Hello,

We build welding tables and positioners and sell them through welding dealers, who install and look after them. Their customers, mostly small makers of frames and gates, keep asking for a robot beside the table. Please design us a six-axis arc welding robot arm with its stand. We expect to sell 300 a year. Without control cabinet and power source it should cost us under 9,000 euros to make.

It needs 1.4 m of reach and carries 6 kg on a tool face to ISO 9409-1-63-4-M6. It serves two tables, so the waist must cover at least 300 degrees and make a half turn in 2 seconds. Seams lie 600 to 1000 mm above the floor and up to 1.1 m from the waist axis, torch pointing down. The arm must come back to a seam within 0.1 mm. It also follows the torch into frames: the last 150 mm behind the tool face must pass a 180 mm square opening, without the torch cable catching.

It welds at 350 A, 60% duty, with 0.8 to 1.2 mm wire from 15 kg spools (300 mm across, 100 wide, 52 bore). The stand may take 500 mm square of floor, and no wire stand may join it. Dealers lift the arm with a small crane, so keep it under 160 kg without stand and welding gear. It must also fit the stands they own, with four M16 threads on a 300 mm square. The cabinet gives 220 V and 3 kW. Protection is IP40, among spatter and grinding dust. The three main axes need hard stops, and a waist crash should cost a small part, not a casting.

We have turning, milling, gear cutting, sheet metal, welding, painting and assembly in house. Regular suppliers do castings, forgings, extrusions, mouldings, rubber, printed parts, electronics, heat treatment and plating.

Regards

# The design

**What the seams and the 6 kg ask for**

The tool face sits 221 mm beyond the wrist centre and the wire tip 324 mm further. With the torch down, a seam at 1000 mm puts the wrist centre 1545 mm above the floor. The reach is split into 160 mm from waist to shoulder, 580 to the elbow, and a forearm of 640 with a 170 offset: 160 + 580 + √(640² + 170²) = 1402 mm.

I take the 6 kg with its centre 80 mm ahead of the tool face. At the bend axis that is 6 × 9.81 × 0.301 = 18 N m, or about 23 with the wrist's own weight. At full reach I estimate 440 N m at the shoulder and 153 at the elbow, and with the wrist bent square 22 at the roll.

**Lifting the shoulder to the work**

The shoulder is 450 mm above the arm's foot. With the foot on the floor, the wrist centre for that seam, 1.1 m out, would lie √(940² + 1095²) = 1443 mm from it, and the arm has 1242. A 565 mm stand brings this down to 1079.

The column is 273 × 8 pipe. Stiffness sets its size: the shoulder's 1000 N m peak tips it by an amount that moves a point 1.4 m out by 0.06 mm. A 168 × 8 pipe would give 0.27 mm. The 450 mm floor plate stays inside the allowed area.

**Getting the torch cable into a frame**

A cable slung over the wrist is cheapest, but it catches in the opening. So the last axis is hollow and the cable enters it from behind. A forked forearm would be stiffer, but its second leg would have to stand outside the 36 mm cable sleeve. I carry the wrist from one side and leave the other to the cable.

The roll axis is hollow too. Its reducer has a 48 mm bore, lined by a 45 × 1.5 tube. The 24 mm torch cable runs in a 29 × 1.5 phenolic tube, and the 6.5 mm gap between the tubes takes four 6 mm wrist leads.

**Where the small motors go**

A bend motor at the forearm's tip would stand 97 mm out, where the arm enters frames. It sits 370 mm back, inside the forearm root, and drives through a toothed belt. The twist motor could also sit back there, but would need bevel gears through the bend joint. It lies along the wrist instead, and costs the bend axis only about 0.8 × 9.81 × 0.12 = 0.9 N m.

**Six drives against their loads**

- Waist: 4.77 × 78/22 × 32.54 = 550 N m from the motor, 490 from the reducer; I count on 400, and 1000 at peak. The reducer's bearing takes 1764 N m of tilt, against an estimated 1400 when the shoulder's peak swings an upright arm.
- Shoulder: 4.77 × 121 = 577 from the motor. The reducer gives 465 at 10 rpm but 412 at 15; I count on 450 against 440.
- Elbow: 2.39 × 121 = 289, reducer 167, against 153.
- Roll: 1.27 × 44/24 × 50 = 116, reducer 76, against 22.
- Bend: 0.64 × 80 = 51, reducer 42; I count on 35 against 23.
- Twist: 0.32 × 10 × 5 = 16; I count on 13. A 6 kg load 60 mm off axis needs 3.5.

The main axes use cycloidal reducers and the roll and bend strain wave units, for little play. Waist and shoulder use the same type of 1.5 kW motor, which saves a stock item. The fastest motor is the roll's, at 50 × 44/24 × 50 = 4580 rpm of its 5000. A rod from the turret could drive the elbow and take 8.4 kg off it, or 48 N m at the shoulder. It adds a crank, a rod and bearings to the price, so the elbow motor sits on its joint.

**Castings and plates at 300 a year**

Die-casting tools for links this size would not pay at this volume, and milling from solid wastes most of the block. The links are sand castings with cored rooms, milled at joints and seats. The moving ones are A356 aluminium; iron would weigh 2.6 times as much and overload the shoulder. The base does not turn, so it is ductile iron. Sheet covers, brackets and the stand's plates are laser-cut. The printed nylon lead guides need no tools.

**A crash at the waist**

A 20 mm pin under the turret meets a lug in the base at 166.8 degrees. The motor's peak puts 1000 / 0.129 = 7.8 kN on it; a full-speed hit bends it. Its shank slips into a pressed steel bush, which spares the aluminium round it. The pin has a puller thread and is reached through a plugged hole in the base. Shoulder and elbow meet polyurethane buffers 2 degrees past their ranges.

**Cables that twist and cables that loop**

Seven cables and the gas hose rise through a 54 mm sleeve in the waist. At 165 degrees, leads rated to twist 180 degrees a metre need 0.92 m between clamps, so they lie round the inside of the base. A 28 mm conduit and the 70 mm² welding cable then loop over shoulder and elbow, held by lined clips. The wrist leads coil behind the elbow to take the roll.

**Live wire on an earthed arm**

On the elbow, the 16.5 kg of spool and hub would add 16.5 × 9.81 × 0.58 = 94 N m to a full shoulder. It rides on the turret. The feeder stays at the elbow, close to the torch. Its frame is live, so it stands on a phenolic block, with a phenolic disc before its motor and an insulator under the wire inlet.

**Building it and opening it again**

Base and turret are joined first, with the leads drawn in, and bolted to the stand. Lower arm, elbow and forearm follow outward. The wrist is built on a bench. The roll belt is hooked on and tensioned through a window with two half hatches. Four M10 threads in the foot take lifting eyes.

**Check against the brief**

- Reach: met, 1402 mm to the wrist centre.
- 6 kg: not shown yet. On estimated masses the shoulder has 450 N m for 440 and the elbow 167 for 153, so the parts must be weighed before release. At full stretch the shoulder must average no more than 60 degrees a second. Beyond 80 mm ahead of the face the load must fall, to 4 kg at 230.
- Waist range: met, 330 degrees; past −140 the shoulder is held under 140.
- Half turn in 2 s: met. At 170 degrees a second it takes 1.06 s plus 0.94 for ramps, and 1000 N m could then turn 317 kg m². All 170 kg of arm, gear and load placed 1.3 m out would be 287.
- Seam heights: met out to 1.1 m, with 1079 of 1242 mm. Nearer than about 0.4 m to the waist axis, the low seams are out of reach with the torch down. Whether your seams come that near is still to be asked.
- 0.1 mm: missed as drawn, and the weakest point. Play in the last gear pair is about 0.08 mm at 50 mm radius, or 0.09 at the bent torch's wire. The one-sided wrist gives an estimated 75 N/mm sideways, so 5 N of cable drag moves the wire 0.07 mm. The waist's gear pair has 0.16 at 78 mm radius, or 0.16 / 78 / 32.54 × 1100 = 0.07 at a seam 1.1 m out. Together that is 0.09 + 0.07 + 0.07 = 0.23. Before release, one gear of each pair must be split and sprung to take out its play, at the cost of some friction and tooth width, so the teeth must be checked for the peaks on their wheels, 30 N m at the twist and 1000 / 32.54 = 31 at the waist; a test must then show whether cable drag and the planetary gearbox's own play stay within 0.1. The springs' force and their room in the gears have still to be worked out, and the model doesn't have the split gears.
- 180 mm opening: met by the wrist itself, 153 × 130 mm. Whether the cable sleeve catches at large bend angles is to be tested.
- Wire and spool: met. The feeder takes 0.8 to 1.2 mm wire, the hub 15 kg spools of 300 × 100 mm with a 52 bore.
- 350 A at 60% duty: to be tested. The 70 mm² cable bears 400 A, but the air-cooled torch is rated 350 A without a stated duty, which its maker must give.
- Floor area: met, 450 mm square, with the wire on the arm.
- Arm mass: met by estimate, 143 kg. Stand 92, spool 16, feeder and torch 5 make 256.
- Tool face and foot: met, with four M6 threads on a 63 mm circle and four 18 mm holes on a 300 mm square.
- 3 kW: to be tested. The motors add up to 4.45 kW and can run together, so the draw of the hardest move must be worked out and held to 3.
- IP40: to be tested. At the elbow the lead cassette leaves 1.5 mm round the turning torch tube, which would admit the 1 mm probe, and the probe would part a brush. So a rubber lip with a 29 mm bore, the tube's own size, is glued into the cassette. Even if the tube swings across all its play in the lead drum, 2 × (0.25 + 0.15) = 0.8 mm, the probe stays out. The wrist leads' slot, 1 mm off the junction box, needs a seal too, which isn't in the model yet. This lip and the other lead openings are to be tested, also in spatter and grinding dust.
- Hard stops: met on the three main axes. Whether a waist crash costs only the pin is to be tested. Roll, bend and twist have only the controller's limits.
- Cost: not costed; parts and work must be priced against the 9,000 euros before release. The sand castings, laser-cut plates, shared motor type and absent elbow linkage serve it.

design.py (build123d, millimetres) builds the pieces and their assembly, and ends with product, the parts list, where each made piece names the folder of its shop programs. Its other words: bodies: what moves as one, the first standing still; joins: how the copies of a body hold; joints: a tree, each at 0 in the pose drawn; couples: gears, screws, belts and cables; cables: drawn only; order: each copy with the way it comes from, and how far; show: about six seconds of the product at work; stands: false if it is held, hung or bolted down; mounted: what a wall, door or bench holds; yearly: how many are made in a year; spec: the ratings, loads, sizes and flows of such a product; drives: what moves each axis; tools: tool points with their payload; tolerances: datums, sizes and fits that matter, by piece. Part 1 of 6:

FILE: design.py
"""Six-axis hollow-wrist arc welding robot, 1.4 m reach, 6 kg, on its pedestal.

Each link is drawn in its own frame: x forward, y to the robot's left, z up.
An outline is a list of circles (u, v, radius) that a band is drawn round, anticlockwise; a negative radius is a hollow.
"""
import functools
import math
from bisect import bisect
from collections import namedtuple
from itertools import accumulate

from build123d import *


# ---------------------------------------------------------------- kinds of feature
# way: where the face looks; at: its coordinate; u, v: the other two coordinates in the order x, y, z
Holes = namedtuple("Holes", "way at points d depth kind seat drilled pitch tip", defaults=("through", None, None, None, None))  # kind: through, drill, tap, tap through, ream; seat: counterbore (d, depth); drilled: a deeper pilot hole
Slanted = namedtuple("Slanted", "place holes")  # holes that are given in a frame of their own
Bore = namedtuple("Bore", "way at centre steps fits", defaults=((0,),))  # steps: (d, depth), widest first; fits: the steps that are H7; the mouth has a lead-in
Flat = namedtuple("Flat", "way at outline high")  # a machined face or pocket floor, cleared so high
Gland = namedtuple("Gland", "way at centre bore")  # a groove in a face, for an O-ring of that bore
Gear = namedtuple("Gear", "module teeth backlash")
Buffer = namedtuple("Buffer", "d length m stud")
Stop = namedtuple("Stop", "centre radius angle half travel y buffer thick")  # the arm's lug: its middle and half its angle; travel: how far it turns each way; thick: the lugs behind the buffers
Servo = namedtuple("Servo", "size pilot pilot_l pcd m flange body brake cap_d cap_l shaft shaft_l key rotor sockets end_m")
Cyclo = namedtuple("Cyclo", "flange_d flange_t pilot_d pilot_l out_d out_z bore m holes out_m out_holes")
Wave = namedtuple("Wave", "flange_d flange_t body_d depth out_d out_z in_d in_z shaft bore m holes out_m out_holes in_m in_holes")


def ring(count, pcd, start=0.0, centre=(0, 0)):
    return [polar(pcd / 2, start + 360 * k / count, centre) for k in range(count)]


def polar(radius, angle, centre=(0, 0)):
    return centre[0] + radius * math.cos(math.radians(angle)), centre[1] + radius * math.sin(math.radians(angle))


def grid(du, dv, centre=(0, 0)):
    return [(centre[0] + a * du / 2, centre[1] + b * dv / 2) for a, b in ((-1, -1), (1, -1), (1, 1), (-1, 1))]


def oblong(u0, u1, v0, v1, radius):
    return [(u0 + radius, v0 + radius, radius), (u1 - radius, v0 + radius, radius), (u1 - radius, v1 - radius, radius), (u0 + radius, v1 - radius, radius)]


def shifted(points, centre):
    return [(p[0] + centre[0], p[1] + centre[1], *p[2:]) for p in points]


def swung(points, angle, centre=(0, 0)):
    return [(*polar(p[1], angle + 90, polar(p[0], angle, centre)), *p[2:]) for p in points]


def stop_planes(stop):
    """Where the flanks of the arm's lug meet the buffers, and on which side of that plane each buffer lies."""
    return [(stop.angle + side * (stop.half + travel + OVERRUN), side) for side, travel in zip((1, -1), stop.travel)]


def behind_buffers(stop, inner, outer, near, far, radius):
    """An outline at each buffer's seat: from inner to outer beside its axis, and from near to far behind the seat."""
    return [swung(oblong(stop.radius + inner, stop.radius + outer, *sorted(side * (stop.buffer.length + w) for w in (near, far)), radius), angle, stop.centre) for angle, side in stop_planes(stop)]


def arm_lug(stop, inner, outer, centre):
    flank = [(r, r * math.tan(math.radians(stop.half)) - 3, 3) for r in (inner + 3, outer - 3)]
    return swung([(u, -v, r) for u, v, r in flank] + flank[::-1], stop.angle, centre)


def notch(way, mouth, depth, radius, angle, centre=(0, 0), length=12):
    """A zero mark: a slot from that radius outward. The two at a joint line up at its zero."""
    return Flat(way, mouth - depth * (1 if way[0] == "+" else -1), [(*polar(radius + NOTCH_W / 2 + out, angle, centre), NOTCH_W / 2) for out in (0, length)], depth + 2)


# ---------------------------------------------------------------- axes
PEDESTAL_H = 565
J2_HEIGHT, J2_OFFSET = 450, 160
LOWER_ARM_L = 580
J4_OFFSET = 170
FOREARM_L = 640
WRIST_L = 221
POSE = {"waist": -75, "shoulder": 15, "elbow": 16.5, "roll": -10, "bend": 55, "twist": 0}  # from zero: lower arm upright, forearm level along x
RANGE = {"waist": (-165, 165), "shoulder": (-85, 150), "elbow": (-80, 80), "roll": (-150, 150), "bend": (-110, 110), "twist": (-220, 220)}  # the controller keeps the shoulder under 140 where the waist is beyond -140, over the plug hoods
J2, J3, J4, J5 = (J2_OFFSET, J2_HEIGHT), (0, LOWER_ARM_L), (0, J4_OFFSET), (FOREARM_L, 0)

# ---------------------------------------------------------------- shop standards
DRAFT = 1.5
STOCK = 3  # on cast faces that are machined
LEAD_IN = 0.8
EDGE_BREAK = 0.3  # on the open cut edges of the pieces that are too large to tumble
PILOT_PLAY = 0.04  # off the spigot
DOWEL_PRESS = 0.02  # off the hole that keeps the pin
PITCH = {3: 0.5, 4: 0.7, 5: 0.8, 6: 1.0, 8: 1.25, 10: 1.5, 12: 1.75, 16: 2.0}
TAP_DRILL = {3: 2.5, 4: 3.3, 5: 4.2, 6: 5.0, 8: 6.8, 10: 8.5, 12: 10.2, 16: 14.0}
CLEAR = {3: 3.4, 4: 4.5, 5: 5.5, 6: 6.6, 8: 9.0, 10: 11.0, 16: 18.0}
HEAD = {3: 5.5, 4: 7, 5: 8.5, 6: 10, 8: 13, 10: 16, 16: 24}  # ISO 4762
KEY = {3: 2.5, 4: 3, 5: 4, 6: 5, 8: 6, 10: 8, 16: 14}
SINK = {3: 6, 4: 8, 5: 10, 6: 11, 8: 14, 10: 18, 16: 32}
WASHER = {4: (4.3, 9, 0.8), 5: (5.3, 10, 1), 6: (6.4, 12, 1.6), 8: (8.4, 16, 1.6), 10: (10.5, 20, 2), 16: (17, 30, 3)}  # ISO 7089
DRILL_POINT, TWIST_DRILL_POINT = 140, 118
CORD, GLAND_W, GLAND_DEPTH = 2, 2.7, 1.5  # face O-rings are squeezed 25%
GASKET_T, GASKET_SQUEEZE = 1, 0.15
OVERRUN = 2  # degrees from the end of a range to the buffer
NOTCH_W, ZERO_PIN_D = 6, 8  # the zeros are set with a key in two notches, or a pin through two holes
CLIP_W, CLIP_T, CLIP_LINER, CLIP_TAB, CLIP_TAB_D = 18, 1.5, 1.5, 8.5, 3.5  # a lined clip's tab stands in a hole beside its screw, so that it cannot turn

# ---------------------------------------------------------------- bought drives, to catalogue sizes
SERVO_1500 = Servo(130, 110, 6, 145, 8, 12, 105, 37, 84, 34, 22, 55, 6, 66, (32, 16), 6)
SERVO_750 = Servo(80, 70, 3, 90, 6, 8, 88, 36, 62, 26, 19, 35, 6, 46, (16, 16), 5)
SERVO_400 = Servo(60, 50, 3, 70, 5, 6.5, 74, 30, 52, 22, 14, 30, 5, 34, (16, 16), 0)
SERVO_200 = Servo(60, 50, 3, 70, 5, 6.5, 48, 28, 50, 21, 14, 30, 5, 34, (), 0)
SERVO_100 = Servo(40, 30, 2.5, 46, 4, 5, 52, 26, 38, 18, 8, 12, 0, 22, (), 0)
FLAT_PLUG = (26, 18, 11)
J1_REDUCER = Cyclo(222, 20, 182, 13, 150, 63, 64, 8, ring(8, 208, 22.5), 10, ring(10, 120, 0))
J2_REDUCER = Cyclo(190, 20, 160, 22, 130, 43, 0, 8, ring(16, 175, 11.25), 10, [polar(50, a + b) for a in (90, 210, 330) for b in (-36, -12, 12, 36)])
J3_REDUCER = Cyclo(145, 15, 124, 22, 100, 38, 0, 6, ring(16, 135, 11.25), 8, [polar(37, a + b) for a in (30, 150, 270) for b in (-28, 0, 28)])
J4_REDUCER = Wave(147, 11, 115, 32.5, 97, 25, 64, 39.5, 56, 48, 5, ring(12, 132), 5, ring(12, 72), 3, ring(6, 56))
J5_REDUCER = Wave(110, 8, 88, 12, 78, 17, 32, 15, 34, 20, 4, ring(12, 100, 15), 5, ring(8, 64), 3, ring(4, 26, 45))
J1_RATIO, J2_RATIO, J3_RATIO, J4_RATIO, J5_RATIO, GEARHEAD_RATIO = 32.54, 121, 121, 50, 80, 10
INPUT_TOP, SHAFT_TAP, WAVE_TAP = 30, 16, 6.5  # end of a cycloidal input gear; depth of the threads in a motor shaft and in a wave generator
RUN_GAP = 0.4  # between the turning parts of a bought unit
CASE_RING, CASE_RING_Z = 2.5, -6  # O-ring on the pilot of each cycloidal reducer
GEARHEAD_D, GEARHEAD_L, GEARHEAD_PILOT, GEARHEAD_PCD, GEARHEAD_SHAFT, GEARHEAD_SHAFT_L = 36, 28, 23, 30, 8, 19
BELT_PITCH, BELT_BACK, BELT_LAND, GROOVE_W, GROOVE_DEPTH = 5, 1.17, 0.57, 3.2, 2.2  # HTD 5M
BELT_TOOTH = [(-1.45, 0), (-0.9, -1.7), (0.9, -1.7), (1.45, 0)]
SET_SCREW_L, PULLEY_SCREW_Z = 6, 6.5
MOTOR_PULLEY_TEETH, MOTOR_PULLEY_FLANGE, MOTOR_PULLEY_HUB = 24, (42, 1.5), (28, 8)

# ---------------------------------------------------------------- pedestal
FLOOR_PLATE, PLATE_T, ANCHOR_PITCH = 450, 20, 380
COLUMN_D, COLUMN_WALL = 273, 8
TOP_PLATE, TOP_T, TOP_LAND = 360, 19, 160  # faced after welding, but for a land under the hollow of the base
COLUMN_L = PEDESTAL_H - PLATE_T - TOP_T
GUSSET_T, GUSSET_FOOT, GUSSET_TOP, GUSSET_SNIPE = 10, 95, 55, 12
FOOT_BOLTS, FOOT_DOWELS, DOWEL_D, DOWEL_L, DOWEL_SUNK = grid(300, 300), [(150, -120), (150, 120)], 12, 30, 14
FLOOR_OUTLINE = oblong(-FLOOR_PLATE / 2, FLOOR_PLATE / 2, -FLOOR_PLATE / 2, FLOOR_PLATE / 2, 12)
TOP_OUTLINE = oblong(-TOP_PLATE / 2, TOP_PLATE / 2, -TOP_PLATE / 2, TOP_PLATE / 2, 20)
ANCHORS = grid(ANCHOR_PITCH, ANCHOR_PITCH)
DRAIN_D = 40  # drains the column
TOP_VENTS = Holes("+Z", PLATE_T, grid(100, 100), 8, PLATE_T, "through")
TOP_SEAT = [Flat("+Z", TOP_T, oblong(*x, *y, 5), 5) for edge in ((TOP_LAND / 2, TOP_PLATE), (-TOP_PLATE, -TOP_LAND / 2)) for x, y in ((edge, (-TOP_PLATE, TOP_PLATE)), ((-TOP_PLATE, TOP_PLATE), edge))]
TOP_PLATE_HOLES = [Holes("+Z", TOP_T, FOOT_BOLTS, 16, TOP_T, "tap through"), Holes("+Z", TOP_T, FOOT_DOWELS, DOWEL_D - DOWEL_PRESS, TOP_T, "ream through")]

# ---------------------------------------------------------------- base
BASE_H, BASE_R, BASE_WALL = 186, 162, 9
FOOT, FOOT_T, FOOT_SEAT = 340, 22, 20
DECK_UNDER, DECK_TOP, DECK_BOSS_R, DECK_RIBS = 112, 123, 84, (0, 45, -45, 90, -90, 130, -130)
BOX_X, BOX_W, BOX_H = -232, 176, 182
PANEL_Z, PANEL_T = 94, 4
J1_SEAT = 189  # the turret's underside
CARRIER_Z = J1_SEAT - J1_REDUCER.out_z
J1_STOP_R, J1_LUG, J1_LUG_TOP = 129, oblong(-156, -114, -13.5, 13.5, 4), 184  # the turret's pin meets this lug at 166.8 degrees
STOP_D, STOP_PROUD, STOP_SLEEVE = 20, 32, (19.5, 32, 28)  # a crash bends the pin's stem; it is seen and changed through the sight hole, at waist 90
STOP_SHANK, STOP_SUNK, STOP_BUSH_D, STOP_BUSH_L, STOP_PRESS = 24, 26, 36, 50, 0.06  # its shank slips into a steel bush, which spares the turret
STOP_SCREW_Z, STOP_SCREW_L, STOP_GROOVE_R, STOP_GROOVE_W = 14, 25, 11.25, 6.5  # a set screw in a groove keeps it up
SLEEVE_D, SLEEVE_PRESS, SLEEVE_BORE, SLEEVE_COLLAR, SLEEVE_Z, SLEEVE_BOSS_R, SLEEVE_BOSS_Z = 60, 0.07, 54, (74, 3), (98, 252), 38, 104
LEAD_GRIP = 0.6  # off each rubber hole that holds a lead
GROMMET_L, GROMMET_HEAD, GROMMET_SPACER, GROMMET_PLATE_T, GROMMET_SCREWS = 8, (64, 10), (6.4, 12, 8), 4, [(0, -42), (0, 42)]  # a plate squeezes the head down to its spacers
GROMMET_PLATE = [circle for at in GROMMET_SCREWS for circle in ((*at, 7), (0, 0, 33))]
SUMP_D, SUMP_Z, DRAIN_Y, DRAIN_Z = 92, CARRIER_Z - 6, 41.5, 110  # the J1 grease leaves under the reducer
BUNDLE = [(-13, 10, 13), (3, 5, 13), (-2, 19, 7), (9, 18, 7), (-15, -7, 14), (17, 9, 8), (4, -14, 18), (18, -4, 8)]  # x, y and diameter of each lead in the turret's grommet
LOOP_HEADING, LOOP_DROP, LOOP_R, LOOP_SWEEP, LOOP_LAY = 165, 58, 123, 210, -60  # under the sleeve they turn outward and lie round the base as one laced bundle
LEAD_FRAME, LEAD_FRAME_INSERT, LEAD_FRAME_T = oblong(-64, 64, 52, 130, 6), oblong(-59, 59, 68, 111, 4), 16  # clamps them again, behind the sockets
LEAD_FRAME_POSTS, LEAD_FRAME_POST = [(-56, 60), (56, 122)], (10, 50)
LEAD_FRAME_HOLES = [(4, 100), (-11, 95), (-27, 92), (-39, 92), (20, 95), (51, 76), (47, 96), (-51, 92)]
PANEL_OUTLINE = oblong(-83, 83, PANEL_Z - 83, PANEL_Z + 83, 8)
PANEL_SCREWS = [(y, PANEL_Z + z) for y in (-75, 75) for z in (-74, 0, 74)]
BOX_WINDOW = oblong(-66, 66, PANEL_Z - 72, PANEL_Z + 72, 12)
BOX_ROOM = oblong(-78, 78, 11, BOX_H - BASE_WALL, 16)
BASE_SOLE = Flat("-Z", 0, oblong(-250, 185, -185, 185, 10), 10)
BASE_RIM = Flat("+Z", BASE_H, [(0, 0, BASE_R + 10)], 10)
BASE_PANEL = Flat("-X", BOX_X, oblong(-100, 100, -10, 195, 10), 12)
BASE_PILOT = Bore("+Z", CARRIER_Z + 5, (0, 0), [(J1_REDUCER.out_d, 5), (SUMP_D, CARRIER_Z + 5 - SUMP_Z), (SLEEVE_D, CARRIER_Z + 5 - SLEEVE_BOSS_Z + 1)], (0, 2))
BASE_GLAND, SLEEVE_GLAND = Gland("+Z", CARRIER_Z, (0, 0), 98), Gland("+Z", SUMP_Z, (0, 0), 65)
SIGHT_D, SIGHT_Y = 50, 155
BASE_SIGHT = Bore("+Y", SIGHT_Y + 4, (0, 154), [(SIGHT_D + 6, 4), (SIGHT_D, 17)], ())  # cored
BOTTOM_T, BOTTOM_SUNK, BOTTOM_SCREWS = 3, 6, ring(4, 344, 45)  # a plate shuts the base underneath and carries the leads
BOTTOM = [circle for at in BOTTOM_SCREWS for circle in ((*at, 10), (0, 0, 157))]
BASE_RECESS = Flat("-Z", BOTTOM_SUNK, [(u, v, r + 1) for u, v, r in BOTTOM], BOTTOM_SUNK + 1)
BASE_BOTTOM_TAPS = Holes("-Z", BOTTOM_SUNK, BOTTOM_SCREWS, 4, 9, "tap")
BASE_DRAIN = [Holes("+Z", SUMP_Z, [(0, DRAIN_Y)], 8, SUMP_Z - DRAIN_Z, "drill"), Holes("+Y", 159, [(0, DRAIN_Z)], 12, 14, "tap", drilled=160 - DRAIN_Y, tip=TWIST_DRILL_POINT)]
# The arm is lifted by four M10 eye bolts in the foot, folded: waist 0, shoulder -30, elbow 80, bend 90.
BASE_EYES = Holes("+Z", FOOT_T, grid(236, 304), 10, FOOT_T, "tap through", (26, FOOT_T - FOOT_SEAT))
WAIST_MARK = -20
BASE_ZERO = notch("+Z", BASE_H, 10, 153, WAIST_MARK)
BASE_EARTH = Holes("+Z", FOOT_T, [(-150, 116)], 6, 12, "tap")  # for the earth lead of the site
BASE_SPOTS = Holes("+Z", FOOT_T, FOOT_BOLTS, CLEAR[16], FOOT_T, seat=(SINK[16], FOOT_T - FOOT_SEAT))
BASE_CARRIER = Holes("-Z", DECK_UNDER, J1_REDUCER.out_holes, CLEAR[10], CARRIER_Z - DECK_UNDER, seat=(SINK[10], 2))
BASE_DOWELS = Holes("-Z", 0, FOOT_DOWELS, DOWEL_D, FOOT_T, "ream through")
BASE_PANEL_TAPS = Holes("-X", BOX_X, PANEL_SCREWS, 5, 10, "tap")
HAN_AT, HAN_CUTOUT, HAN_SCREWS = [(-44, 120), (4, 120)], (35, 60), (32, 83)  # size 10 B housings: signals, power
WELD_SOCKET_AT, WELD_SOCKET_D, GAS_PORT_AT, GAS_PORT_D = (47, 96), 28, (55, 66), 14
BOARD, BOARD_T, BOARD_Z, BOARD_HOLES, STANDOFF_L = (90, 40), 1.6, 46, grid(82, 32), 10
BOARD_CORNER, BOARD_PLUG_AT, CELL_AT = 2, (30, 0), (-32, 6)
CELL_PEGS = shifted([(2.75, 6), (49.23, -6)], CELL_AT)  # of an AA holder
EARTH_AT, LUG_T, LUG_L = (48, 157), 0.8, 18.3
PANEL_TAPS = Holes("+Z", PANEL_T, [*(p for at in HAN_AT for p in grid(*HAN_SCREWS, at)), EARTH_AT], 4, PANEL_T, "tap through")

# ---------------------------------------------------------------- turret
TURRET_DISC = [(0, J1_SEAT - STOCK), (166, J1_SEAT - STOCK), (166, 208, 3), (160, 212), (156, 232, 8), (118, 247), (0, 255)]
TURRET_TOP = 262  # seat of the J1 motor
J1_PINION, J1_WHEEL = Gear(2, 22, 0.08), Gear(2, 78, 0.08)
J1_MOTOR_AT = (-J1_PINION.module * (J1_PINION.teeth + J1_WHEEL.teeth) / 2, 0)
J1_WHEEL_Z, J1_WHEEL_T, J1_INPUT_D, J1_INPUT_HOLES, J1_PINION_Z = 213, 18, 100, ring(6, 84), 210
J2_SEAT, J2_MOTOR_SEAT, J2_MOTOR_WALL, J2_BARREL_R = -42, 20, 24, 108
J2_STOP, J2_LUG_TOP = Stop(J2, 113, 105, 7.5, (-RANGE["shoulder"][0], RANGE["shoulder"][1]), -63, Buffer(30, 40, 8, 16), 30), -78
J2_ZERO_R, J2_ZERO_POSE = 110, 60  # the pin goes through the cheek's ear into the arm's lug at this shoulder angle
J2_EAR = polar(J2_ZERO_R, J2_STOP.angle - J2_ZERO_POSE, J2)
CHEEK = [(*J2, J2_BARREL_R), (*J2_EAR, 12)]
CHEEK_PAD = oblong(236, 274, 420, 495, 4)  # a flat for the rating plate, on the front
LEG_RIB = [(166, 222, 4), (208, 334, 6), (170, 334, 6)]  # under the front stop
LEG = [(200, 10, 158, -72, 72, 3.5), (250, 30, 186, -62, 66, 3.5), (300, 44, 218, -44, 50, 3.5), (350, 52, 244, -36, 30, 4), (420, 62, 258, -32, 14, 4)]  # z, x0, x1, y0, y1, fullness
LEG_ROOM = [(250, 62, 172, -48, 52, 3), (300, 58, 204, -33, 39, 3), (360, 64, 228, -18, 17, 3)]
LEG_WINDOW = [(104, 296, 21), (142, 296, 21)]
SIDE_PAD_Y, SIDE_PAD_Z = 168, 222
SPOOL_FOOT, CONDUIT_FOOT = (-132, -48), (-5, 65)  # x from and to
SPOOL_FOOT_Z = (198, 252)
SEAL = (SLEEVE_D, 80, 8)
DISC_POCKET, DISC_RIBS = [(123, 170, 6), (147, 170, 6), (144, 216, 6), (123, 227, 6)], (50, 130, 230, 310)
TURRET_SOLE = Flat("-Z", J1_SEAT, [(0, 0, 200)], 12)
TURRET_DECK = Flat("+Z", TURRET_TOP, oblong(-180, -10, -86, 86, 10), 12)
TURRET_CROWN = Flat("+Z", TURRET_TOP, [(u, v, r + 2) for u, v, r in GROMMET_PLATE], 20)
TURRET_CROWN_TAPS = Holes("+Z", TURRET_TOP, GROMMET_SCREWS, 6, 10, "tap")
TURRET_RIGHT = Flat("-Y", J2_SEAT, [(*J2, J2_REDUCER.flange_d / 2 + 2.5)], 14)
TURRET_BUFFER_SEATS = [Flat("-Y", J2_SEAT - STOCK - 1, outline, 40) for outline in behind_buffers(J2_STOP, -26, 28, -18, 0, 7)]
TURRET_ZEROS = [notch("-Z", J1_SEAT, 10, 159, WAIST_MARK), Holes("-Y", J2_SEAT - STOCK, [J2_EAR], ZERO_PIN_D, J2_MOTOR_SEAT - J2_SEAT + 2 * STOCK, "ream through")]
TURRET_STOP_BORE = Bore("-Z", J1_SEAT, (J1_STOP_R, 0), [(STOP_BUSH_D, STOP_BUSH_L)])
TURRET_STOP_TAP = Holes("+X", TURRET_DISC[1][0], [(0, J1_SEAT + STOP_SCREW_Z)], 6, TURRET_DISC[1][0] - J1_STOP_R - STOP_BUSH_D / 2, "tap through")
TURRET_LEFT = Flat("+Y", J2_MOTOR_SEAT, [(*J2, 92)], 14)
SIDE_PADS = [oblong(SPOOL_FOOT[0] - 4, SPOOL_FOOT[1] + 4, SPOOL_FOOT_Z[0] - 4, SPOOL_FOOT_Z[1] + 4, 10), oblong(CONDUIT_FOOT[0] - 5, CONDUIT_FOOT[1] + 5, SIDE_PAD_Z - 23, SIDE_PAD_Z + 23, 10)]
TURRET_PADS = [Flat(way, y, [(u, v, r + 8) for u, v, r in outline], 10) for way, y, outline in zip(("+Y", "-Y"), (SIDE_PAD_Y, -SIDE_PAD_Y), SIDE_PADS)]
TURRET_GEAR_ROOM = Bore("-Z", J1_SEAT, (0, 0), [(J1_REDUCER.pilot_d, 48)])
TURRET_SEAL_BORE = Bore("-Z", J1_SEAT + TURRET_GEAR_ROOM.steps[0][1], (0, 0), [(SEAL[1], SEAL[2] + 4), (SLEEVE_D + 4, 17), (SLEEVE_BORE, 31)])
TURRET_PINION_ROOM = Bore("+Z", TURRET_TOP, J1_MOTOR_AT, [(SERVO_1500.pilot, 8), (56, 58)])
TURRET_J2_BORE = Bore("-Y", J2_SEAT, J2, [(J2_REDUCER.pilot_d, 25), (SERVO_1500.pilot, J2_MOTOR_SEAT - J2_SEAT + 8)], (0, 1))
TURRET_GLANDS = [Gland("+Z", TURRET_TOP, J1_MOTOR_AT, 116), Gland("+Y", J2_MOTOR_SEAT, J2, 116)]
TURRET_CASE_TAPS = Holes("-Z", J1_SEAT, J1_REDUCER.holes, 8, 18, "tap")
TURRET_J1_MOTOR_TAPS = Holes("+Z", TURRET_TOP, ring(4, SERVO_1500.pcd, 45, J1_MOTOR_AT), 8, 16, "tap")
TURRET_J2_TAPS = Holes("-Y", J2_SEAT, shifted(J2_REDUCER.holes, J2), 8, 18, "tap")
TURRET_J2_MOTOR_TAPS = Holes("+Y", J2_MOTOR_SEAT, ring(4, SERVO_1500.pcd, 45, J2), 8, 16, "tap")
TURRET_PAD_TAPS = [Holes("+Y", SIDE_PAD_Y, grid(60, 30, (sum(SPOOL_FOOT) / 2, sum(SPOOL_FOOT_Z) / 2)), 8, 16, "tap"),
                   Holes("-Y", -SIDE_PAD_Y, [(CONDUIT_FOOT[0] + 16, SIDE_PAD_Z), (CONDUIT_FOOT[1] - 16, SIDE_PAD_Z)], 8, 16, "tap")]
TURRET_GREASE = [Holes("+Z", 252, [(0, 72), (0, -72)], 6, 16, "tap through", (14, 4)), Holes("+Z", J2_HEIGHT + J2_BARREL_R, [(J2_OFFSET, -10.5)], 6, 11, "tap", (14, 2), drilled=34)]
CONDUIT_BRACKET_T = 6
CONDUIT_BRACKET_Y = -SIDE_PAD_Y - CONDUIT_BRACKET_T
WING_X, WING_END, WING_BEND, WING_ANGLE = -61, -164, 8, 30  # a wing, bent in round the turret, holds the conduit far enough from J2 for a wide loop
CONDUIT_BRACKET = [(WING_END + 8, 214, 8), (CONDUIT_FOOT[1] - 8, 214, 8), (86, 272, -16), (128, 300, 10), (124, 356, 12), (CONDUIT_FOOT[0] + 10, 330, 10), (CONDUIT_FOOT[0] - 20, 292, -20), (WING_END + 8, 264, 8)]
HARNESS_RISE = 14  # the conduit leaves its clip at this angle
BRACKET_CLIP_AT = [((-148, 254), HARNESS_RISE - 90), ((122, 308), 0)]  # screw and turn of the conduit's clip, on the wing, and of the welding cable's
SPOOL_AT, SPOOL_Y, SPOOL_D, SPOOL_W, SPOOL_BORE = (-100, 565), 249, 300, 100, 52  # D300 spool, EN ISO 544
SPOOL_BRACKET_T, SPOOL_POST, SPOOL_POST_Z = 8, (30, 50, 3), (203, 545)  # foot and arm are welded to a hollow section
SPOOL_POST_AT = (sum(SPOOL_FOOT) / 2, SIDE_PAD_Y + SPOOL_BRACKET_T + SPOOL_POST[1] / 2)
SPOOL_BRACKET_Y = SIDE_PAD_Y + 2 * SPOOL_BRACKET_T + SPOOL_POST[1]
SPOOL_ARM_END = (-330, 612)
SPOOL_ARM = [(SPOOL_POST_AT[0] - 12, 450, 10), (SPOOL_POST_AT[0] + 12, 450, 10), (*SPOOL_AT, 45), (*SPOOL_ARM_END, 36), (-145, 490, -30)]
WIRE_POST_AT, WIRE_POST, WIRE_FALL = (SPOOL_ARM_END[0] - 14, SPOOL_ARM_END[1] - 8), (20, 50), 21  # an insulator holds the conduit in line with the wire

# ---------------------------------------------------------------- lower arm
ARM_PARTING = -94
ARM = [(-104, -104, 104, -148, -84, 5), (10, -104, 104, -148, -84, 5), (90, -86, 92, -149, -83, 5), (180, -74, 76, -150, -80, 6), (300, -84, 56, -149, -77, 6), (400, -92, 44, -145, -74, 6),
       (450, -92, 50, -140, -70, 6), (505, -83, 65, -118, -64, 5), (560, -73, 72, -106, -60, 5), (652, -72, 72, -106, -60, 5)]  # z, x0, x1, y0, y1, fullness
ARM_ROOM = [(40, -56, 56, -137, -108, 3), (72, -66, 68, -139, -105, 3), (120, -68, 74, -140, -91, 3), (180, -63, 65, -141, -88, 3.5), (300, -73, 45, -140, -85, 3.5), (400, -81, 33, -136, -82, 3.5), (450, -81, 39, -130, -78, 3.5),
            (505, -68, 50, -109, -73, 3.5), (540, -36, 36, -100, -74, 3)]
ARM_WINDOWS = [[(18, 233, 20), (4, 281, 20)], [(-14, 442, 30), (-14, 496, 20)]]  # the harness goes in and out
ARM_J2_Y, ARM_J3_Y, ARM_SPIGOT = J2_SEAT - J2_REDUCER.out_z, -60, 4  # the reducers' output faces
ARM_CUPS = [((0, 0), 76, -104), (J3, 52, -77)]  # centre, radius, floor
J3_STOP, J3_LUG_TOP = Stop((0, 0), 90, 252, 8, (RANGE["elbow"][1], -RANGE["elbow"][0]), -40, Buffer(25, 25, 6, 12), 24), -53
J3_ZERO_R = 91  # the pin goes through the housing's ear into the arm's lug with the elbow at 0
ARM_LUGS = [(arm_lug(J2_STOP, 98, 130, (0, 0)), -49), (arm_lug(J3_STOP, 78, 104, J3), -29)]  # outline, tip
ARM_LUG_BOSSES = [(swung(oblong(60, 138, -22, 22, 10), J2_STOP.angle), -104), (swung(oblong(36, 112, -20, 20, 10), J3_STOP.angle, J3), -84)]  # outline, floor
ARM_ZEROS = [Holes("+Y", tip, [at], ZERO_PIN_D, 15, "ream", drilled=15) for (_, tip), at in zip(ARM_LUGS, (polar(J2_ZERO_R, J2_STOP.angle), polar(J3_ZERO_R, J3_STOP.angle, J3)))]
ARM_CLIP_PADS = [((-32, 250), -152), ((-28, 380), -149), ((41, 185), -152)]  # centre, face
ARM_INNER_CLIP, ARM_INNER_CLIP_Y, ARM_INNER_TILT, ARM_INNER_LEAN = (2, 446), -97, 20, 14  # reached through the upper window, out of which it aims the conduit
ARM_INNER_HOLES = [Holes("+Z", 0, [(0, 0)], 6, 12, "tap"), Holes("+Z", 0, [(-CLIP_TAB, 0)], CLIP_TAB_D, 5, "drill", tip=TWIST_DRILL_POINT)]
ARM_FACES = [Flat("+Y", ARM_J2_Y + ARM_SPIGOT, [(0, 0, 86)], 8), Flat("+Y", ARM_J3_Y + ARM_SPIGOT, [(*J3, 70)], 8)]
ARM_PILOTS = [Bore("+Y", face.at, centre, [(unit.out_d, ARM_SPIGOT)]) for face, centre, unit in zip(ARM_FACES, ((0, 0), J3), (J2_REDUCER, J3_REDUCER))]
ARM_GLANDS = [Gland("+Y", face, centre, 48) for face, centre in ((ARM_J2_Y, (0, 0)), (ARM_J3_Y, J3))]  # inside the screws
ARM_BOLTS = [Holes("-Y", floor, shifted(unit.out_holes, centre), CLEAR[unit.out_m], face - floor, seat=(WASHER[unit.out_m][1] + 3, 2)) for (centre, _, floor), unit, face in zip(ARM_CUPS, (J2_REDUCER, J3_REDUCER), (ARM_J2_Y, ARM_J3_Y))]
ARM_WELL = (20, 6)  # radius and depth of the grease well in each joint face
ARM_DRAINS = [Holes("-Y", floor, [centre], 10, face - floor - ARM_WELL[1], "tap through") for (centre, _, floor), face in zip(ARM_CUPS, (ARM_J2_Y, ARM_J3_Y))]
ARM_CLIP_FACES = [Flat("-Y", y, oblong(x - 30, x + 20, z - 20, z + 20, 12), 8) for (x, z), y in ARM_CLIP_PADS]
ARM_CLIP_TAPS = [Holes("-Y", y, [centre], 6, 12, "tap") for centre, y in ARM_CLIP_PADS]
ARM_CLIP_TABS = [Holes("-Y", y, [polar(CLIP_TAB, 0, centre)], CLIP_TAB_D, 5, "drill") for centre, y in ARM_CLIP_PADS]

# ---------------------------------------------------------------- elbow housing
J3_SEAT, J3_MOTOR_SEAT, J3_BARREL_R = ARM_J3_Y + J3_REDUCER.out_z, 26, 80
J3_EAR = polar(J3_ZERO_R, J3_STOP.angle)
SLAB_REAR, SLAB_FRONT, J4_SEAT, SLAB_TOP = 104, 166, 170, 277
SLAB = [(0, 40, 34), (92, 118, 26), (93, 195, 27), (55, 252, 26), (0, 268, 30), (-124, 280, 14), (-112, 96, 20)]
SLAB_MOUTH = [(80, 132, 20), (84, 192, 20), (48, 246, 16), (-108, 248, 14), (-104, 126, 14)]
SLAB_SUMP = [(0, 52, 32), (76, 118, 20), (-100, 108, 16)]
ARM_RELIEF, ARM_RELIEF_SLOPE = [(-118, -7, 80)], 11  # a hollow in the rear lower edge clears the lower arm over the whole stroke of the front buffer
NECK = [(0, 0, J3_BARREL_R - 3), (80, -44, 13), (128, 24, 16), (128, 68, 12)]
FEEDER_PAD_Z = 84
J4_PULLEY_TEETH, J4_BELT_TEETH, J4_BELT_W, J4_BELT_X = 44, 66, 12, 118
J4_MOTOR_AT = (78.4, J4_OFFSET)  # set by the belt
TAKE_UP, HOOK_IN = 2, 4  # a motor slides so far each way to tension its belt; the J4 motor comes so much nearer to hook its belt on
ELBOW_COVER_T, MOTOR_PLATE_T = 6, 6
ELBOW_COVER_X = SLAB_REAR - ELBOW_COVER_T
ELBOW_COVER = [(92, 118, 22), (93, 195, 25), (53, 252, 25), (-123, 265, 12), (-118, 108, 13)]
ELBOW_COVER_SCREWS = [(-116, 104), (-40, 104), (40, 104), (102, 108), (94, 225), (40, 268), (-40, 268), (-123, 266), (-125, 185)]
J4_PLATE_HOLES = grid(40, 80, J4_MOTOR_AT)
J4_PLATE = oblong(J4_MOTOR_AT[0] - 31, J4_MOTOR_AT[0] + 31, J4_OFFSET - 49, J4_OFFSET + 49, 6)
J4_MOTOR_SEAT = ELBOW_COVER_X - MOTOR_PLATE_T
J4_PLATE_TAPS = Holes("-X", J4_MOTOR_SEAT, ring(4, SERVO_400.pcd, 45, J4_MOTOR_AT), 5, MOTOR_PLATE_T, "tap through")
JUNCTION_AT, JUNCTION_BOX = (-85, 211), (66, 94, 60)
GLAND_AT, GLAND_TILT, GLAND_L, GLAND_R = (20, -100, 238), 50, 32, 17  # the conduit's elbow gland, on the box's back: far from J3, and turned down and outward
JUNCTION_SCREWS = shifted([(-25, -39), (25, 39)], JUNCTION_AT)
BELT_WINDOW, HATCH, HATCH_T, HATCH_GAP = oblong(-38, 38, J4_OFFSET - 44, J4_OFFSET + 44, 10), (45, 60), 3, 0.3  # two half hatches give on the J4 belt
HATCH_SCREWS = grid(64, 104, J4)
CASSETTE_X, CASSETTE_WALL, CASSETTE_EAR, CASSETTE_SCREWS = 35, 2, 7, shifted([(0, -66), (0, 94)], J4)  # the wrist leads take the roll in here, coiled like a clock spring
CASSETTE, CASSETTE_EXIT = shifted([(-24, -17, 25), (18, -17, 25), (18, 59, 25), (-46, 81, 3)], J4), J4_OFFSET + 76
CASSETTE_LIP_R = 20  # a rubber ring, sunk in the cassette's floor, closes the gap round the turning torch cable tube
ELBOW_COVER_TAPS = [Holes("-X", ELBOW_COVER_X, J4_PLATE_HOLES, 5, ELBOW_COVER_T, "tap through"), Holes("-X", ELBOW_COVER_X, JUNCTION_SCREWS + HATCH_SCREWS + CASSETTE_SCREWS, 4, ELBOW_COVER_T, "tap through")]
ELBOW_RIGHT = Flat("-Y", J3_SEAT, [(0, 0, J3_REDUCER.flange_d / 2 + 2.5)], 8)
ELBOW_BUFFER_SEATS = [Flat("-Y", J3_SEAT - STOCK - 1, outline, 34) for outline in behind_buffers(J3_STOP, -22, 24, -16, 0, 7)]
ELBOW_ZEROS = [notch("+X", J4_SEAT, 8, 78, 90, J4, 34), Holes("-Y", J3_SEAT - STOCK, [J3_EAR], ZERO_PIN_D, J3_MOTOR_SEAT - J3_SEAT + 2 * STOCK, "ream through")]
ELBOW_LEFT = Flat("+Y", J3_MOTOR_SEAT, [(0, 0, 62)], 8)
ELBOW_REAR = Flat("-X", SLAB_REAR, oblong(-190, 170, 94, 340, 10), 12)
ELBOW_FRONT = Flat("+X", J4_SEAT, [(*J4, 90)], 8)
ELBOW_TOP = Flat("+Z", SLAB_TOP, oblong(80, 190, -78, 110, 10), 30)  # pad for the user's load
ELBOW_FEEDER_PAD = Flat("+Z", FEEDER_PAD_Z, oblong(-50, 56, -36, 42, 10), 8)
ELBOW_J3_BORE = Bore("-Y", J3_SEAT, (0, 0), [(J3_REDUCER.pilot_d, 25), (SERVO_750.pilot, J3_MOTOR_SEAT - J3_SEAT + 5)], (0, 1))
ELBOW_J4_BORE = Bore("+X", J4_SEAT, J4, [(J4_REDUCER.body_d, 22)])
ELBOW_GLAND = Gland("+Y", J3_MOTOR_SEAT, (0, 0), 73)
ELBOW_J3_TAPS = Holes("-Y", J3_SEAT, J3_REDUCER.holes, 6, 13, "tap")
ELBOW_J3_MOTOR_TAPS = Holes("+Y", J3_MOTOR_SEAT, ring(4, SERVO_750.pcd, 45), 6, 14, "tap")
ELBOW_GREASE = Holes("+Y", J3_MOTOR_SEAT, [(0, -52)], 6, 23, "tap through")
ELBOW_J4_TAPS = Holes("+X", J4_SEAT, shifted(J4_REDUCER.holes, J4), 5, 11, "tap")
ELBOW_COVER_SEAT_TAPS = Holes("-X", SLAB_REAR, ELBOW_COVER_SCREWS, 5, 12, "tap")
ELBOW_FEEDER_TAPS = Holes("+Z", FEEDER_PAD_Z, [(-22, 10), (28, 10)], 6, 12, "tap")
ELBOW_LOAD_TAPS = Holes("+Z", SLAB_TOP, grid(30, 40, (135, -50)), 6, 9, "tap")
FEEDER_BLOCK, FEEDER_BLOCK_T, FEEDER_SCREWS = oblong(-112, 42, -44, 26, 6), 22, [(-98, -35), (8, -35)]  # insulates the feeder
FEEDER_Z = FEEDER_PAD_Z + FEEDER_BLOCK_T
FEEDER_BLOCK_HOLES = [Holes("+Z", FEEDER_Z, ELBOW_FEEDER_TAPS.points, CLEAR[6], FEEDER_BLOCK_T, seat=(SINK[8], 13.5)), Holes("+Z", FEEDER_Z, FEEDER_SCREWS, 6, 16, "tap")]
J4_TUBE_D, J4_TUBE_WALL, J4_TUBE_X, EDGE_BUSH = 45, 1.5, (94, 219), 2
TORCH_TUBE_D, TORCH_TUBE_WALL, TORCH_TUBE_L = 29, 1.5, 302  # insulates the torch cable; the wrist leads lie still between the two tubes, which turn with the forearm
DRUM_X, DRUM_R, DRUM_WINDOW, DRUM_COMB = (38, 114), 21, (72, 222), 18  # they come up through the drum's window and are clipped in its comb; degrees from +y to +z
DRUM_LEADS = [(84 + 21 * k, 43 + 7 * k) for k in range(4)]  # angle in the tube and x in the comb: power and encoder of J5, and of J6

# ---------------------------------------------------------------- forearm
ROOT_REAR, ROOT_FRONT, ROOT_SIDE, ROOT_FLOOR = 191, 335, -54, 213
J4_OUT = J4_SEAT + J4_REDUCER.out_z
ROOT_SECTIONS = [[(-52, -81, 8), (18, -33, 56), (30, 45, 44), (-52, 81, 8)], [(-48, -68, 8), (4, -22, 52), (19, 50, 35), (-48, 77, 8)]]  # rear, front
ROOT_ROOM = [[(-35, -71, 8), (16, -31, 48), (28, 45, 36), (-35, 73, 8)], [(-35, -61, 8), (5, -22, 45), (20, 50, 28), (-35, 70, 8)]]
GUIDE_D, GUIDE_SPIGOT, GUIDE_SCREWS, CONDUIT_D = 102, 84, [polar(46.5, angle) for angle in (35, 110, -110, -35)], 36
GUIDE_BUSH_AT, GUIDE_BUSH = (-32.5, 0), (13.6, 16, 19, 5)  # the J6 leads pass from the root into the beam here; bore, shank, head and its height
J5_BELT_TEETH, J5_BELT_W, J5_BELT_Y, J5_MOTOR_ANGLE = 172, 9, -74.5, 172.9
J5_MOTOR_AT = polar((J5_BELT_TEETH - MOTOR_PULLEY_TEETH) * BELT_PITCH / 2, J5_MOTOR_ANGLE, J5)
J5_WINDOW = shifted(oblong(-34, 34, -32, 32, 5), J5_MOTOR_AT)
BEAM_FLOOR, BEAM_SEAT, BEAM_TOP, BEAM_WALL = -64, -62, -83, 7
BEAM = [(214, -76, 12), (284, -70, 18), (452, -77, -60), (585, -75, -40), (*J5, 48), (590, 79, -40), (338, 60, 30), (214, 78, 12)]
BEAM_BOLTS = [(222, -50), (222, 0), (222, 50), (268, -64), *((327, z) for z in (-50, -17, 10, 68))]
BEAM_DOWELS, BEAM_DOWEL = [(246, -50), (327, 29)], (6, 16)
BEAM_BOX = [(357, -42, 11), (452, -77, -62), (586, -21, 12), (586, 24, 12), (357, 73, 11)]  # a closed box on the back, from the root to the J5 flange
BEAM_BOX_CROWN, BEAM_BOX_Y, BEAM_BOX_WALL, BEAM_BOX_END = BEAM_BOX[:4] + shifted(BEAM_BOX[4:], (0, -3)), -20, 5, 570
BEAM_LUG_SCREWS, BEAM_LUG_T, BEAM_LUG_TOP = [(-12, -63), (-12, 68)], 18, -3  # two lugs bolt the box's back to the root's front
BEAM_LUGS = [oblong(ROOT_FRONT - STOCK - 1, ROOT_FRONT + BEAM_LUG_T + STOCK + 1, z - 11, z + 11, 4) for _, z in BEAM_LUG_SCREWS]
BEAM_KNEE = [(349, -68, 4), (396, -30, 4), (352, -50, 4)]  # ties the lower lug to the box
J5_RING_Y = -71  # the reducer's seat is a ring so deep
BEAM_PRINTS = [[(388, 40, 11)], [(*polar(r, J5_MOTOR_ANGLE, J5), 10) for r in (108, 84)]]  # the J6 leads leave the box by the second, between the belt's runs
BEAM_RIBS = [[(240, -31, 4.5), (366, -31, 4.5)], [(290, -4, 4.5), (395, -4, 4.5)], [(534, -17, 4), (604, -28, 7)]]
J5_PLATE = shifted([(0, -42, 8), (24, -24, 7), (41, -5, 8), (24, 24, 7), (-24, 24, 7), (-41, -18, 8)], J5_MOTOR_AT)
J5_PLATE_HOLES = shifted([(0, -42), (41, -5), (-41, -18)], J5_MOTOR_AT)
J5_PLATE_TAPS = Holes("+Y", BEAM_SEAT, ring(4, SERVO_200.pcd, 45, J5_MOTOR_AT), 5, MOTOR_PLATE_T, "tap through")
COVER_SCREWS = [(211, -76), (211, 80), (296, -74), (345, 80), (418, -17), (470, 54), (520, -17), (535, 43), (668, -30), (668, 30)]
COVER_WALL, COVER_SEAT = 4, -89
GASKET_Y = BEAM_TOP - GASKET_T
COVER_Y, COVER_PARTING = GASKET_Y + GASKET_SQUEEZE, GASKET_Y + 2
COVER_STEPS = [(-97, [(236, -64, 10), (290, -58, 12), (446, -60, -62), (500, 10, 9), (506, 36, 9), (360, 62, 12), (236, 70, 10)]),
               (-103, [(300, 18, 10), (386, 44, 10), (390, 54, 10), (352, 62, 10), (300, 62, 10)]),
               (-111, [(252, -54, 12), (292, -54, 12), (328, -30, 12), (332, 68, 10), (254, 70, 10)]),
               (-114, [(255, -50, 9), (291, -50, 9), (322, -28, 9), (323, -1, 9), (256, -1, 9)]),
               (-103, [(596, 4, 14), (*J5, 27)])]  # height and outline of each terrace
COVER_RIB = (-100, [(356, -18, 5), (428, 25, 5)])
ROOT_REAR_FACE = Flat("-X", ROOT_REAR, oblong(-75, 90, -105, 105, 10), 8)
ROOT_FRONT_FACE = Flat("+X", ROOT_FRONT, oblong(-75, 90, -105, 105, 10), 8)
ROOT_SIDE_FACE = Flat("-Y", ROOT_SIDE, oblong(175, 350, -105, 105, 10), 12)
ROOT_PILOT = Bore("-X", ROOT_REAR, (0, 0), [(J4_REDUCER.out_d, J4_OUT - ROOT_REAR), (J4_REDUCER.shaft, 6), (J4_TUBE_D + 0.1, ROOT_FLOOR - ROOT_REAR + 2)])
ROOT_MOUTH = Bore("+X", ROOT_FRONT, (0, 0), [(GUIDE_SPIGOT, 12)], ())
ROOT_BOLTS = Holes("+X", ROOT_FLOOR, J4_REDUCER.out_holes, CLEAR[5], ROOT_FLOOR - J4_OUT, seat=(WASHER[5][1] + 1, 6))
ROOT_GUIDE_TAPS = Holes("+X", ROOT_FRONT, GUIDE_SCREWS, 4, 10, "tap through")
ROOT_WINDOW = Flat("-Y", ROOT_SIDE + 14, J5_WINDOW, 16)
ROOT_ZERO = notch("-X", ROOT_REAR, 10, 85, 90)
ROOT_BEAM_HOLES = [Holes("-Y", ROOT_SIDE, BEAM_BOLTS[:4], 6, 13, "tap through"), Holes("-Y", ROOT_SIDE, BEAM_DOWELS, BEAM_DOWEL[0] - DOWEL_PRESS, 8, "ream"), Holes("-Y", ROOT_SIDE, BEAM_BOLTS[4:], 6, 12, "tap")]
ROOT_LUG_TAPS = Holes("+X", ROOT_FRONT, BEAM_LUG_SCREWS, 6, 13, "tap")
BEAM_BACK = [Flat("+Y", ROOT_SIDE, oblong(180, ROOT_FRONT, -110, 110, 10), 56), Flat("+Y", ROOT_SIDE, [(*J5, J5_REDUCER.flange_d / 2 + 2), (FOREARM_L + 20, 0, 66)], 36),
             Flat("+Y", ROOT_SIDE, oblong(ROOT_FRONT - 20, ROOT_FRONT + 8, -30, 30, 8), 8), Flat("+Y", BEAM_BOX_Y - 3, oblong(ROOT_FRONT - 10, ROOT_FRONT + 27, -14, 14, 6), 4)]
BEAM_SWING = [Flat("+Y", ROOT_SIDE, [(*J5, 46.5), (*polar(60, angle, J5), 46.5)], 36) for angle in RANGE["bend"]]  # room for the wrist
BEAM_LUG_FRONTS = [Flat("+Y", BEAM_BOX_Y + 0.5, oblong(ROOT_FRONT + BEAM_LUG_T, ROOT_FRONT + 44, z - 22, z + 22, 8), 20) for _, z in BEAM_LUG_SCREWS]
BEAM_END_HOLES = [Holes("-X", ROOT_FRONT, BEAM_LUG_SCREWS, CLEAR[6], BEAM_LUG_T), Holes("-X", ROOT_FRONT + 10, [(-36, 0)], 20, 22)]
BEAM_ZERO = notch("+Y", BEAM_BOX_Y, 3, 54, 180, J5, 7)
BEAM_RIM = Flat("-Y", BEAM_TOP, oblong(190, 700, -100, 100, 10), 8)
BEAM_PLATE_SEAT = Flat("-Y", BEAM_SEAT, [(u, v, r + 2.5) for u, v, r in J5_PLATE], 24)
BEAM_WINDOW = Flat("-Y", ROOT_SIDE + 0.5, J5_WINDOW, 12)
BEAM_J5_BORE = Bore("+Y", ROOT_SIDE, J5, [(J5_REDUCER.body_d, ROOT_SIDE - J5_RING_Y + 1)])
BEAM_BACK_HOLES = [Holes("+Y", ROOT_SIDE, shifted(J5_REDUCER.holes, J5), J5_REDUCER.m, 9, "tap"), Holes("+Y", ROOT_SIDE, BEAM_DOWELS, BEAM_DOWEL[0] + 0.03, ROOT_SIDE - BEAM_FLOOR, "ream through")]
BEAM_FRONT_HOLES = [Holes("-Y", BEAM_FLOOR, BEAM_BOLTS, CLEAR[6], ROOT_SIDE - BEAM_FLOOR, seat=(WASHER[6][1] + 2, 2)), Holes("-Y", BEAM_SEAT, J5_PLATE_HOLES, 4, 8, "tap through"),
                    Holes("-Y", BEAM_TOP, COVER_SCREWS[:-2], 4, 9, "tap"), Holes("-Y", BEAM_TOP, COVER_SCREWS[-2:], 4, J5_RING_Y - 1 - BEAM_TOP, "tap through")]

COVER_RIM = Flat("+Y", COVER_Y, oblong(190, 700, -100, 100, 10), 8)
COVER_HOLES = Holes("-Y", COVER_SEAT - 4, COVER_SCREWS, CLEAR[4], 9, seat=(SINK[4], 4))
BRIDGE_W, BRIDGE_WALL = 18, 2  # a trough carries the J6 leads between the belt's runs and over the pulley; along the belt from J5, and y
BRIDGE = [(-72, BEAM_FLOOR), (-72, -74), (-48, -87.5), (-41, -87.5), (-30, -96), (-12, -96), (-12, -86), (-25, -86), (-44, -73), (-54, -73), (-58, -69), (-58, BEAM_FLOOR)]
BRIDGE_FLOOR = [(-73, -65.5), (-73, -97), (-11, -97), (-11, -88.5), (-36, -88.5), (-69, -65.5)]
BRIDGE_HOLES = Holes("-Y", BEAM_FLOOR - 6, [(-64, -3.8), (-64, 3.8)], CLEAR[3], 6, seat=(SINK[3] + 0.2, 3.5))
BRIDGE_TAPS = Holes("-Y", BEAM_FLOOR, swung(BRIDGE_HOLES.points, J5_MOTOR_ANGLE - 180, J5), 3, 7, "tap")

# ---------------------------------------------------------------- wrist
J5_OUT = ROOT_SIDE + J5_REDUCER.out_z
WRIST_FACE, WRIST_INNER, WRIST_OUTER, WRIST_W, WRIST_STEP = J5_OUT - 2, -20, -83, 88, 62
WRIST_PLAN = [(4, -36, 6), (52, -49, -7), (65, -80, 6), (200, -80, 6), (200, -37, 6), (156, 9, -40), (108, -37, 20), (4, -23, 6)]  # as cast, seen from above
WRIST_BOSS_R, WRIST_RIB, WRIST_RIB_H = 54, oblong(135, 145, -80, -46, 4), 6
RING_REAR, RING_FRONT, RING_LIP_X, RING_LIP_Y = 178, 209, 198.5, -88  # the lip widens the gasket's land beside the pinion
RING_FACE = RING_FRONT - GASKET_T + GASKET_SQUEEZE
RING = [(0, 0, 65), (-81, 37, 8), (-81, -37, 8)]
J6_PINION, J6_WHEEL = Gear(1, 20, 0.04), Gear(1, 100, 0.04)
J6_MOTOR_AT = (-J6_PINION.module * (J6_PINION.teeth + J6_WHEEL.teeth) / 2, 0)
GEARHEAD_X, GEAR_FLOOR, J6_BEARING = 188, 193, (50, 66, 8)
BEARING_NIP = 0.2  # each ring stands so far proud, so that its clamp bears on it
J6_BEARING_TOP = GEAR_FLOOR + BEARING_NIP
J6_BEARING_X = J6_BEARING_TOP - J6_BEARING[2]
RETAINER_T, RETAINER_D, RETAINER_BORE, RETAINER_SCREWS = 3, 86, 61, ring(6, 77, 30)
END_COVER_T, END_COVER_SCREWS = 6, [*(polar(59, a) for a in range(-120, 121, 40)), *((y, side * z) for y, z in ((-64, 41), (-81, 16)) for side in (-1, 1))]
END_COVER_DOWELS, END_COVER_DOWEL = [polar(59, a) for a in (20, 215)], (3, 10)  # centre the seal
WRIST_COVER_T, WRIST_CHANNEL = 2, 64
WRIST_COVER_SCREWS = [(x, z) for x in (76, 124, 172) for z in (-37.5, 37.5)]
WRIST_COVER_BEND, WRIST_FLAP_END, WRIST_COVER_Y = 2, WRIST_FACE - 0.5, WRIST_OUTER - GASKET_T + GASKET_SQUEEZE
WRIST_COVER = [(48, -35, 2), (64, -41, -4), (76, -37, 6), (191, -37, 6), (191, 37, 6), (76, 37, 6), (64, 41, -4), (48, 35, 2)]
FLAP_PAD_T, FLAP_PAD_W = 3, 74  # foam shuts the motor room's rear end
END_COVER = [(0, 0, 64), (-79, 36, 8), (-79, -36, 8)]
WRIST_SIDE = Flat("-Y", WRIST_OUTER, oblong(30, RING_LIP_X, -70, 70, 10), 8)
WRIST_SEAT = Flat("-Y", WRIST_FACE, oblong(-62, WRIST_STEP, -66, 66, 10), 50)
WRIST_ROOM = Flat("-Y", WRIST_FACE, oblong(40, GEARHEAD_X, -WRIST_CHANNEL / 2, WRIST_CHANNEL / 2, 9), 46)
WRIST_BACK = Flat("+Y", WRIST_INNER, oblong(-62, 140, -66, 66, 10), 8)
WRIST_END = Flat("+X", RING_FACE, oblong(-100, 80, -80, 80, 10), 8)
LINER_BORE, LINER_D, LINER_L, LINER_FLANGE, LINER_PRESS = 15.5, 18.5, 49, (42.1, 2), 0.1  # lines the spinning bore of J5 for the J6 leads
WRIST_PILOT = Bore("-Y", WRIST_FACE, (0, 0), [(J5_REDUCER.out_d, 2), (LINER_FLANGE[0] - LINER_PRESS, 2 + LINER_FLANGE[1]), (17, WRIST_INNER - WRIST_FACE + 1)])
WRIST_ZERO = notch("+Y", WRIST_INNER, 3, 46, 180)
WRIST_BOLTS = Holes("+Y", WRIST_INNER, J5_REDUCER.out_holes, CLEAR[5], WRIST_INNER - J5_OUT, seat=(WASHER[5][1] + 0.4, 9.5))
LEAD_WAY_ANGLE, LEAD_WAY_W, LEAD_COVER_T = -22.5, 12.4, 1  # the J6 leads lie in a covered groove between two screws, under the torch cable's way
LEAD_WAY_KNEE, LEAD_WAY_SLOT, LEAD_WAY_END = polar(66, LEAD_WAY_ANGLE), (68, -25), (94, -25)
LEAD_WAY = [Flat("+Y", WRIST_FACE - 0.5, [(*LEAD_WAY_SLOT, 7), (*LEAD_WAY_END, 7)], 21),
            *(Flat("+Y", WRIST_INNER - 11, [(*end, LEAD_WAY_W / 2), (*LEAD_WAY_KNEE, LEAD_WAY_W / 2)], 13) for end in ((0, 0), LEAD_WAY_SLOT))]
LEAD_COVER_SCREWS = [polar(-15, LEAD_WAY_ANGLE), (107, -25)]
LEAD_COVER = [(*LEAD_COVER_SCREWS[0], 5), (0, 0, 10.5), (*LEAD_WAY_KNEE, 8.5), (*LEAD_COVER_SCREWS[1], 8.5), (68, 13.5, -30), (0, 0, 10.5)]
LEAD_COVER_SEAT = Flat("+Y", WRIST_INNER - 3, [(u, v, r + 0.5) for u, v, r in LEAD_COVER], 4)
LEAD_COVER_TAPS = Holes("+Y", LEAD_COVER_SEAT.at, LEAD_COVER_SCREWS, 3, 7, "tap")
WRIST_COVER_TAPS = Holes("-Y", WRIST_OUTER, WRIST_COVER_SCREWS, 4, 9, "tap")
WRIST_GEAR_ROOM = Bore("+X", RING_FACE, (0, 0), [(106, RING_FACE - GEAR_FLOOR), (J6_BEARING[1], RING_FACE - J6_BEARING_X), (60, RING_FACE - RING_REAR + 4)], (1,))
WRIST_PINION_ROOM = Bore("+X", RING_FACE, J6_MOTOR_AT, [(38, RING_FACE - GEAR_FLOOR), (GEARHEAD_PILOT, RING_FACE - GEARHEAD_X + 1)], (1,))
WRIST_END_HOLES = [Holes("+X", GEAR_FLOOR, ring(4, GEARHEAD_PCD, 45, J6_MOTOR_AT), CLEAR[3], 5), Holes("+X", GEAR_FLOOR, RETAINER_SCREWS, 3, 8, "tap"), Holes("+X", RING_FACE, END_COVER_SCREWS, 3, 7, "tap"),
                   Holes("+X", RING_FACE, END_COVER_DOWELS, END_COVER_DOWEL[0] - DOWEL_PRESS, 5, "ream")]
WRIST_VENT = Holes("+X", GEAR_FLOOR, [(47, 0)], 6, GEAR_FLOOR - RING_REAR + 1, "tap through")  # uppermost while the torch points down
FLANGE_D, FLANGE_BORE, FLANGE_SCREWS, FLANGE_PIN, FLANGE_PIN_D = 80, 40, ring(4, 63, 45), polar(31.5, 0), 6  # ISO 9409-1-63-4-M6
J6_SEAL, END_COVER_X = (FLANGE_D, 90, 5), RING_FRONT + END_COVER_T
END_COVER_BORE = Bore("+X", END_COVER_X, (0, 0), [(J6_SEAL[1], J6_SEAL[2]), (FLANGE_D + 3, END_COVER_T + 0.8)])
END_COVER_HOLES = [Holes("+X", END_COVER_X, END_COVER_SCREWS, CLEAR[3], END_COVER_T, seat=(SINK[3], 3)), Holes("+X", END_COVER_X, END_COVER_DOWELS, END_COVER_DOWEL[0] + 0.03, END_COVER_T, "ream through"),
                   Holes("+X", END_COVER_X, [J6_MOTOR_AT], 6, END_COVER_T, "tap through")]  # the last is for grease
END_COVER_ZERO, FLANGE_ZERO = notch("+X", END_COVER_X, 1, 48, 90, length=16), notch("+Z", 0, 4, 36, 90)
HUB_BORE, CLAMP_SCREWS, CLAMP_T = 38, ring(6, 44), 5

# ---------------------------------------------------------------- turned pieces: (radius, z, chamfer) round the section
HUB_END = J6_BEARING_X - WRIST_L
SLEEVE = [(SLEEVE_BORE / 2, SLEEVE_Z[0], 0.5), ((SLEEVE_D + SLEEVE_PRESS) / 2, SLEEVE_Z[0], 0.8), ((SLEEVE_D + SLEEVE_PRESS) / 2, SUMP_Z), (SLEEVE_COLLAR[0] / 2, SUMP_Z, 0.5),
          (SLEEVE_COLLAR[0] / 2, SUMP_Z + SLEEVE_COLLAR[1], 0.5), (SLEEVE_D / 2, SUMP_Z + SLEEVE_COLLAR[1]), (SLEEVE_D / 2, SLEEVE_Z[1], 1), (SLEEVE_BORE / 2, SLEEVE_Z[1], 1)]
CENTRE_GEAR_WEB = 11
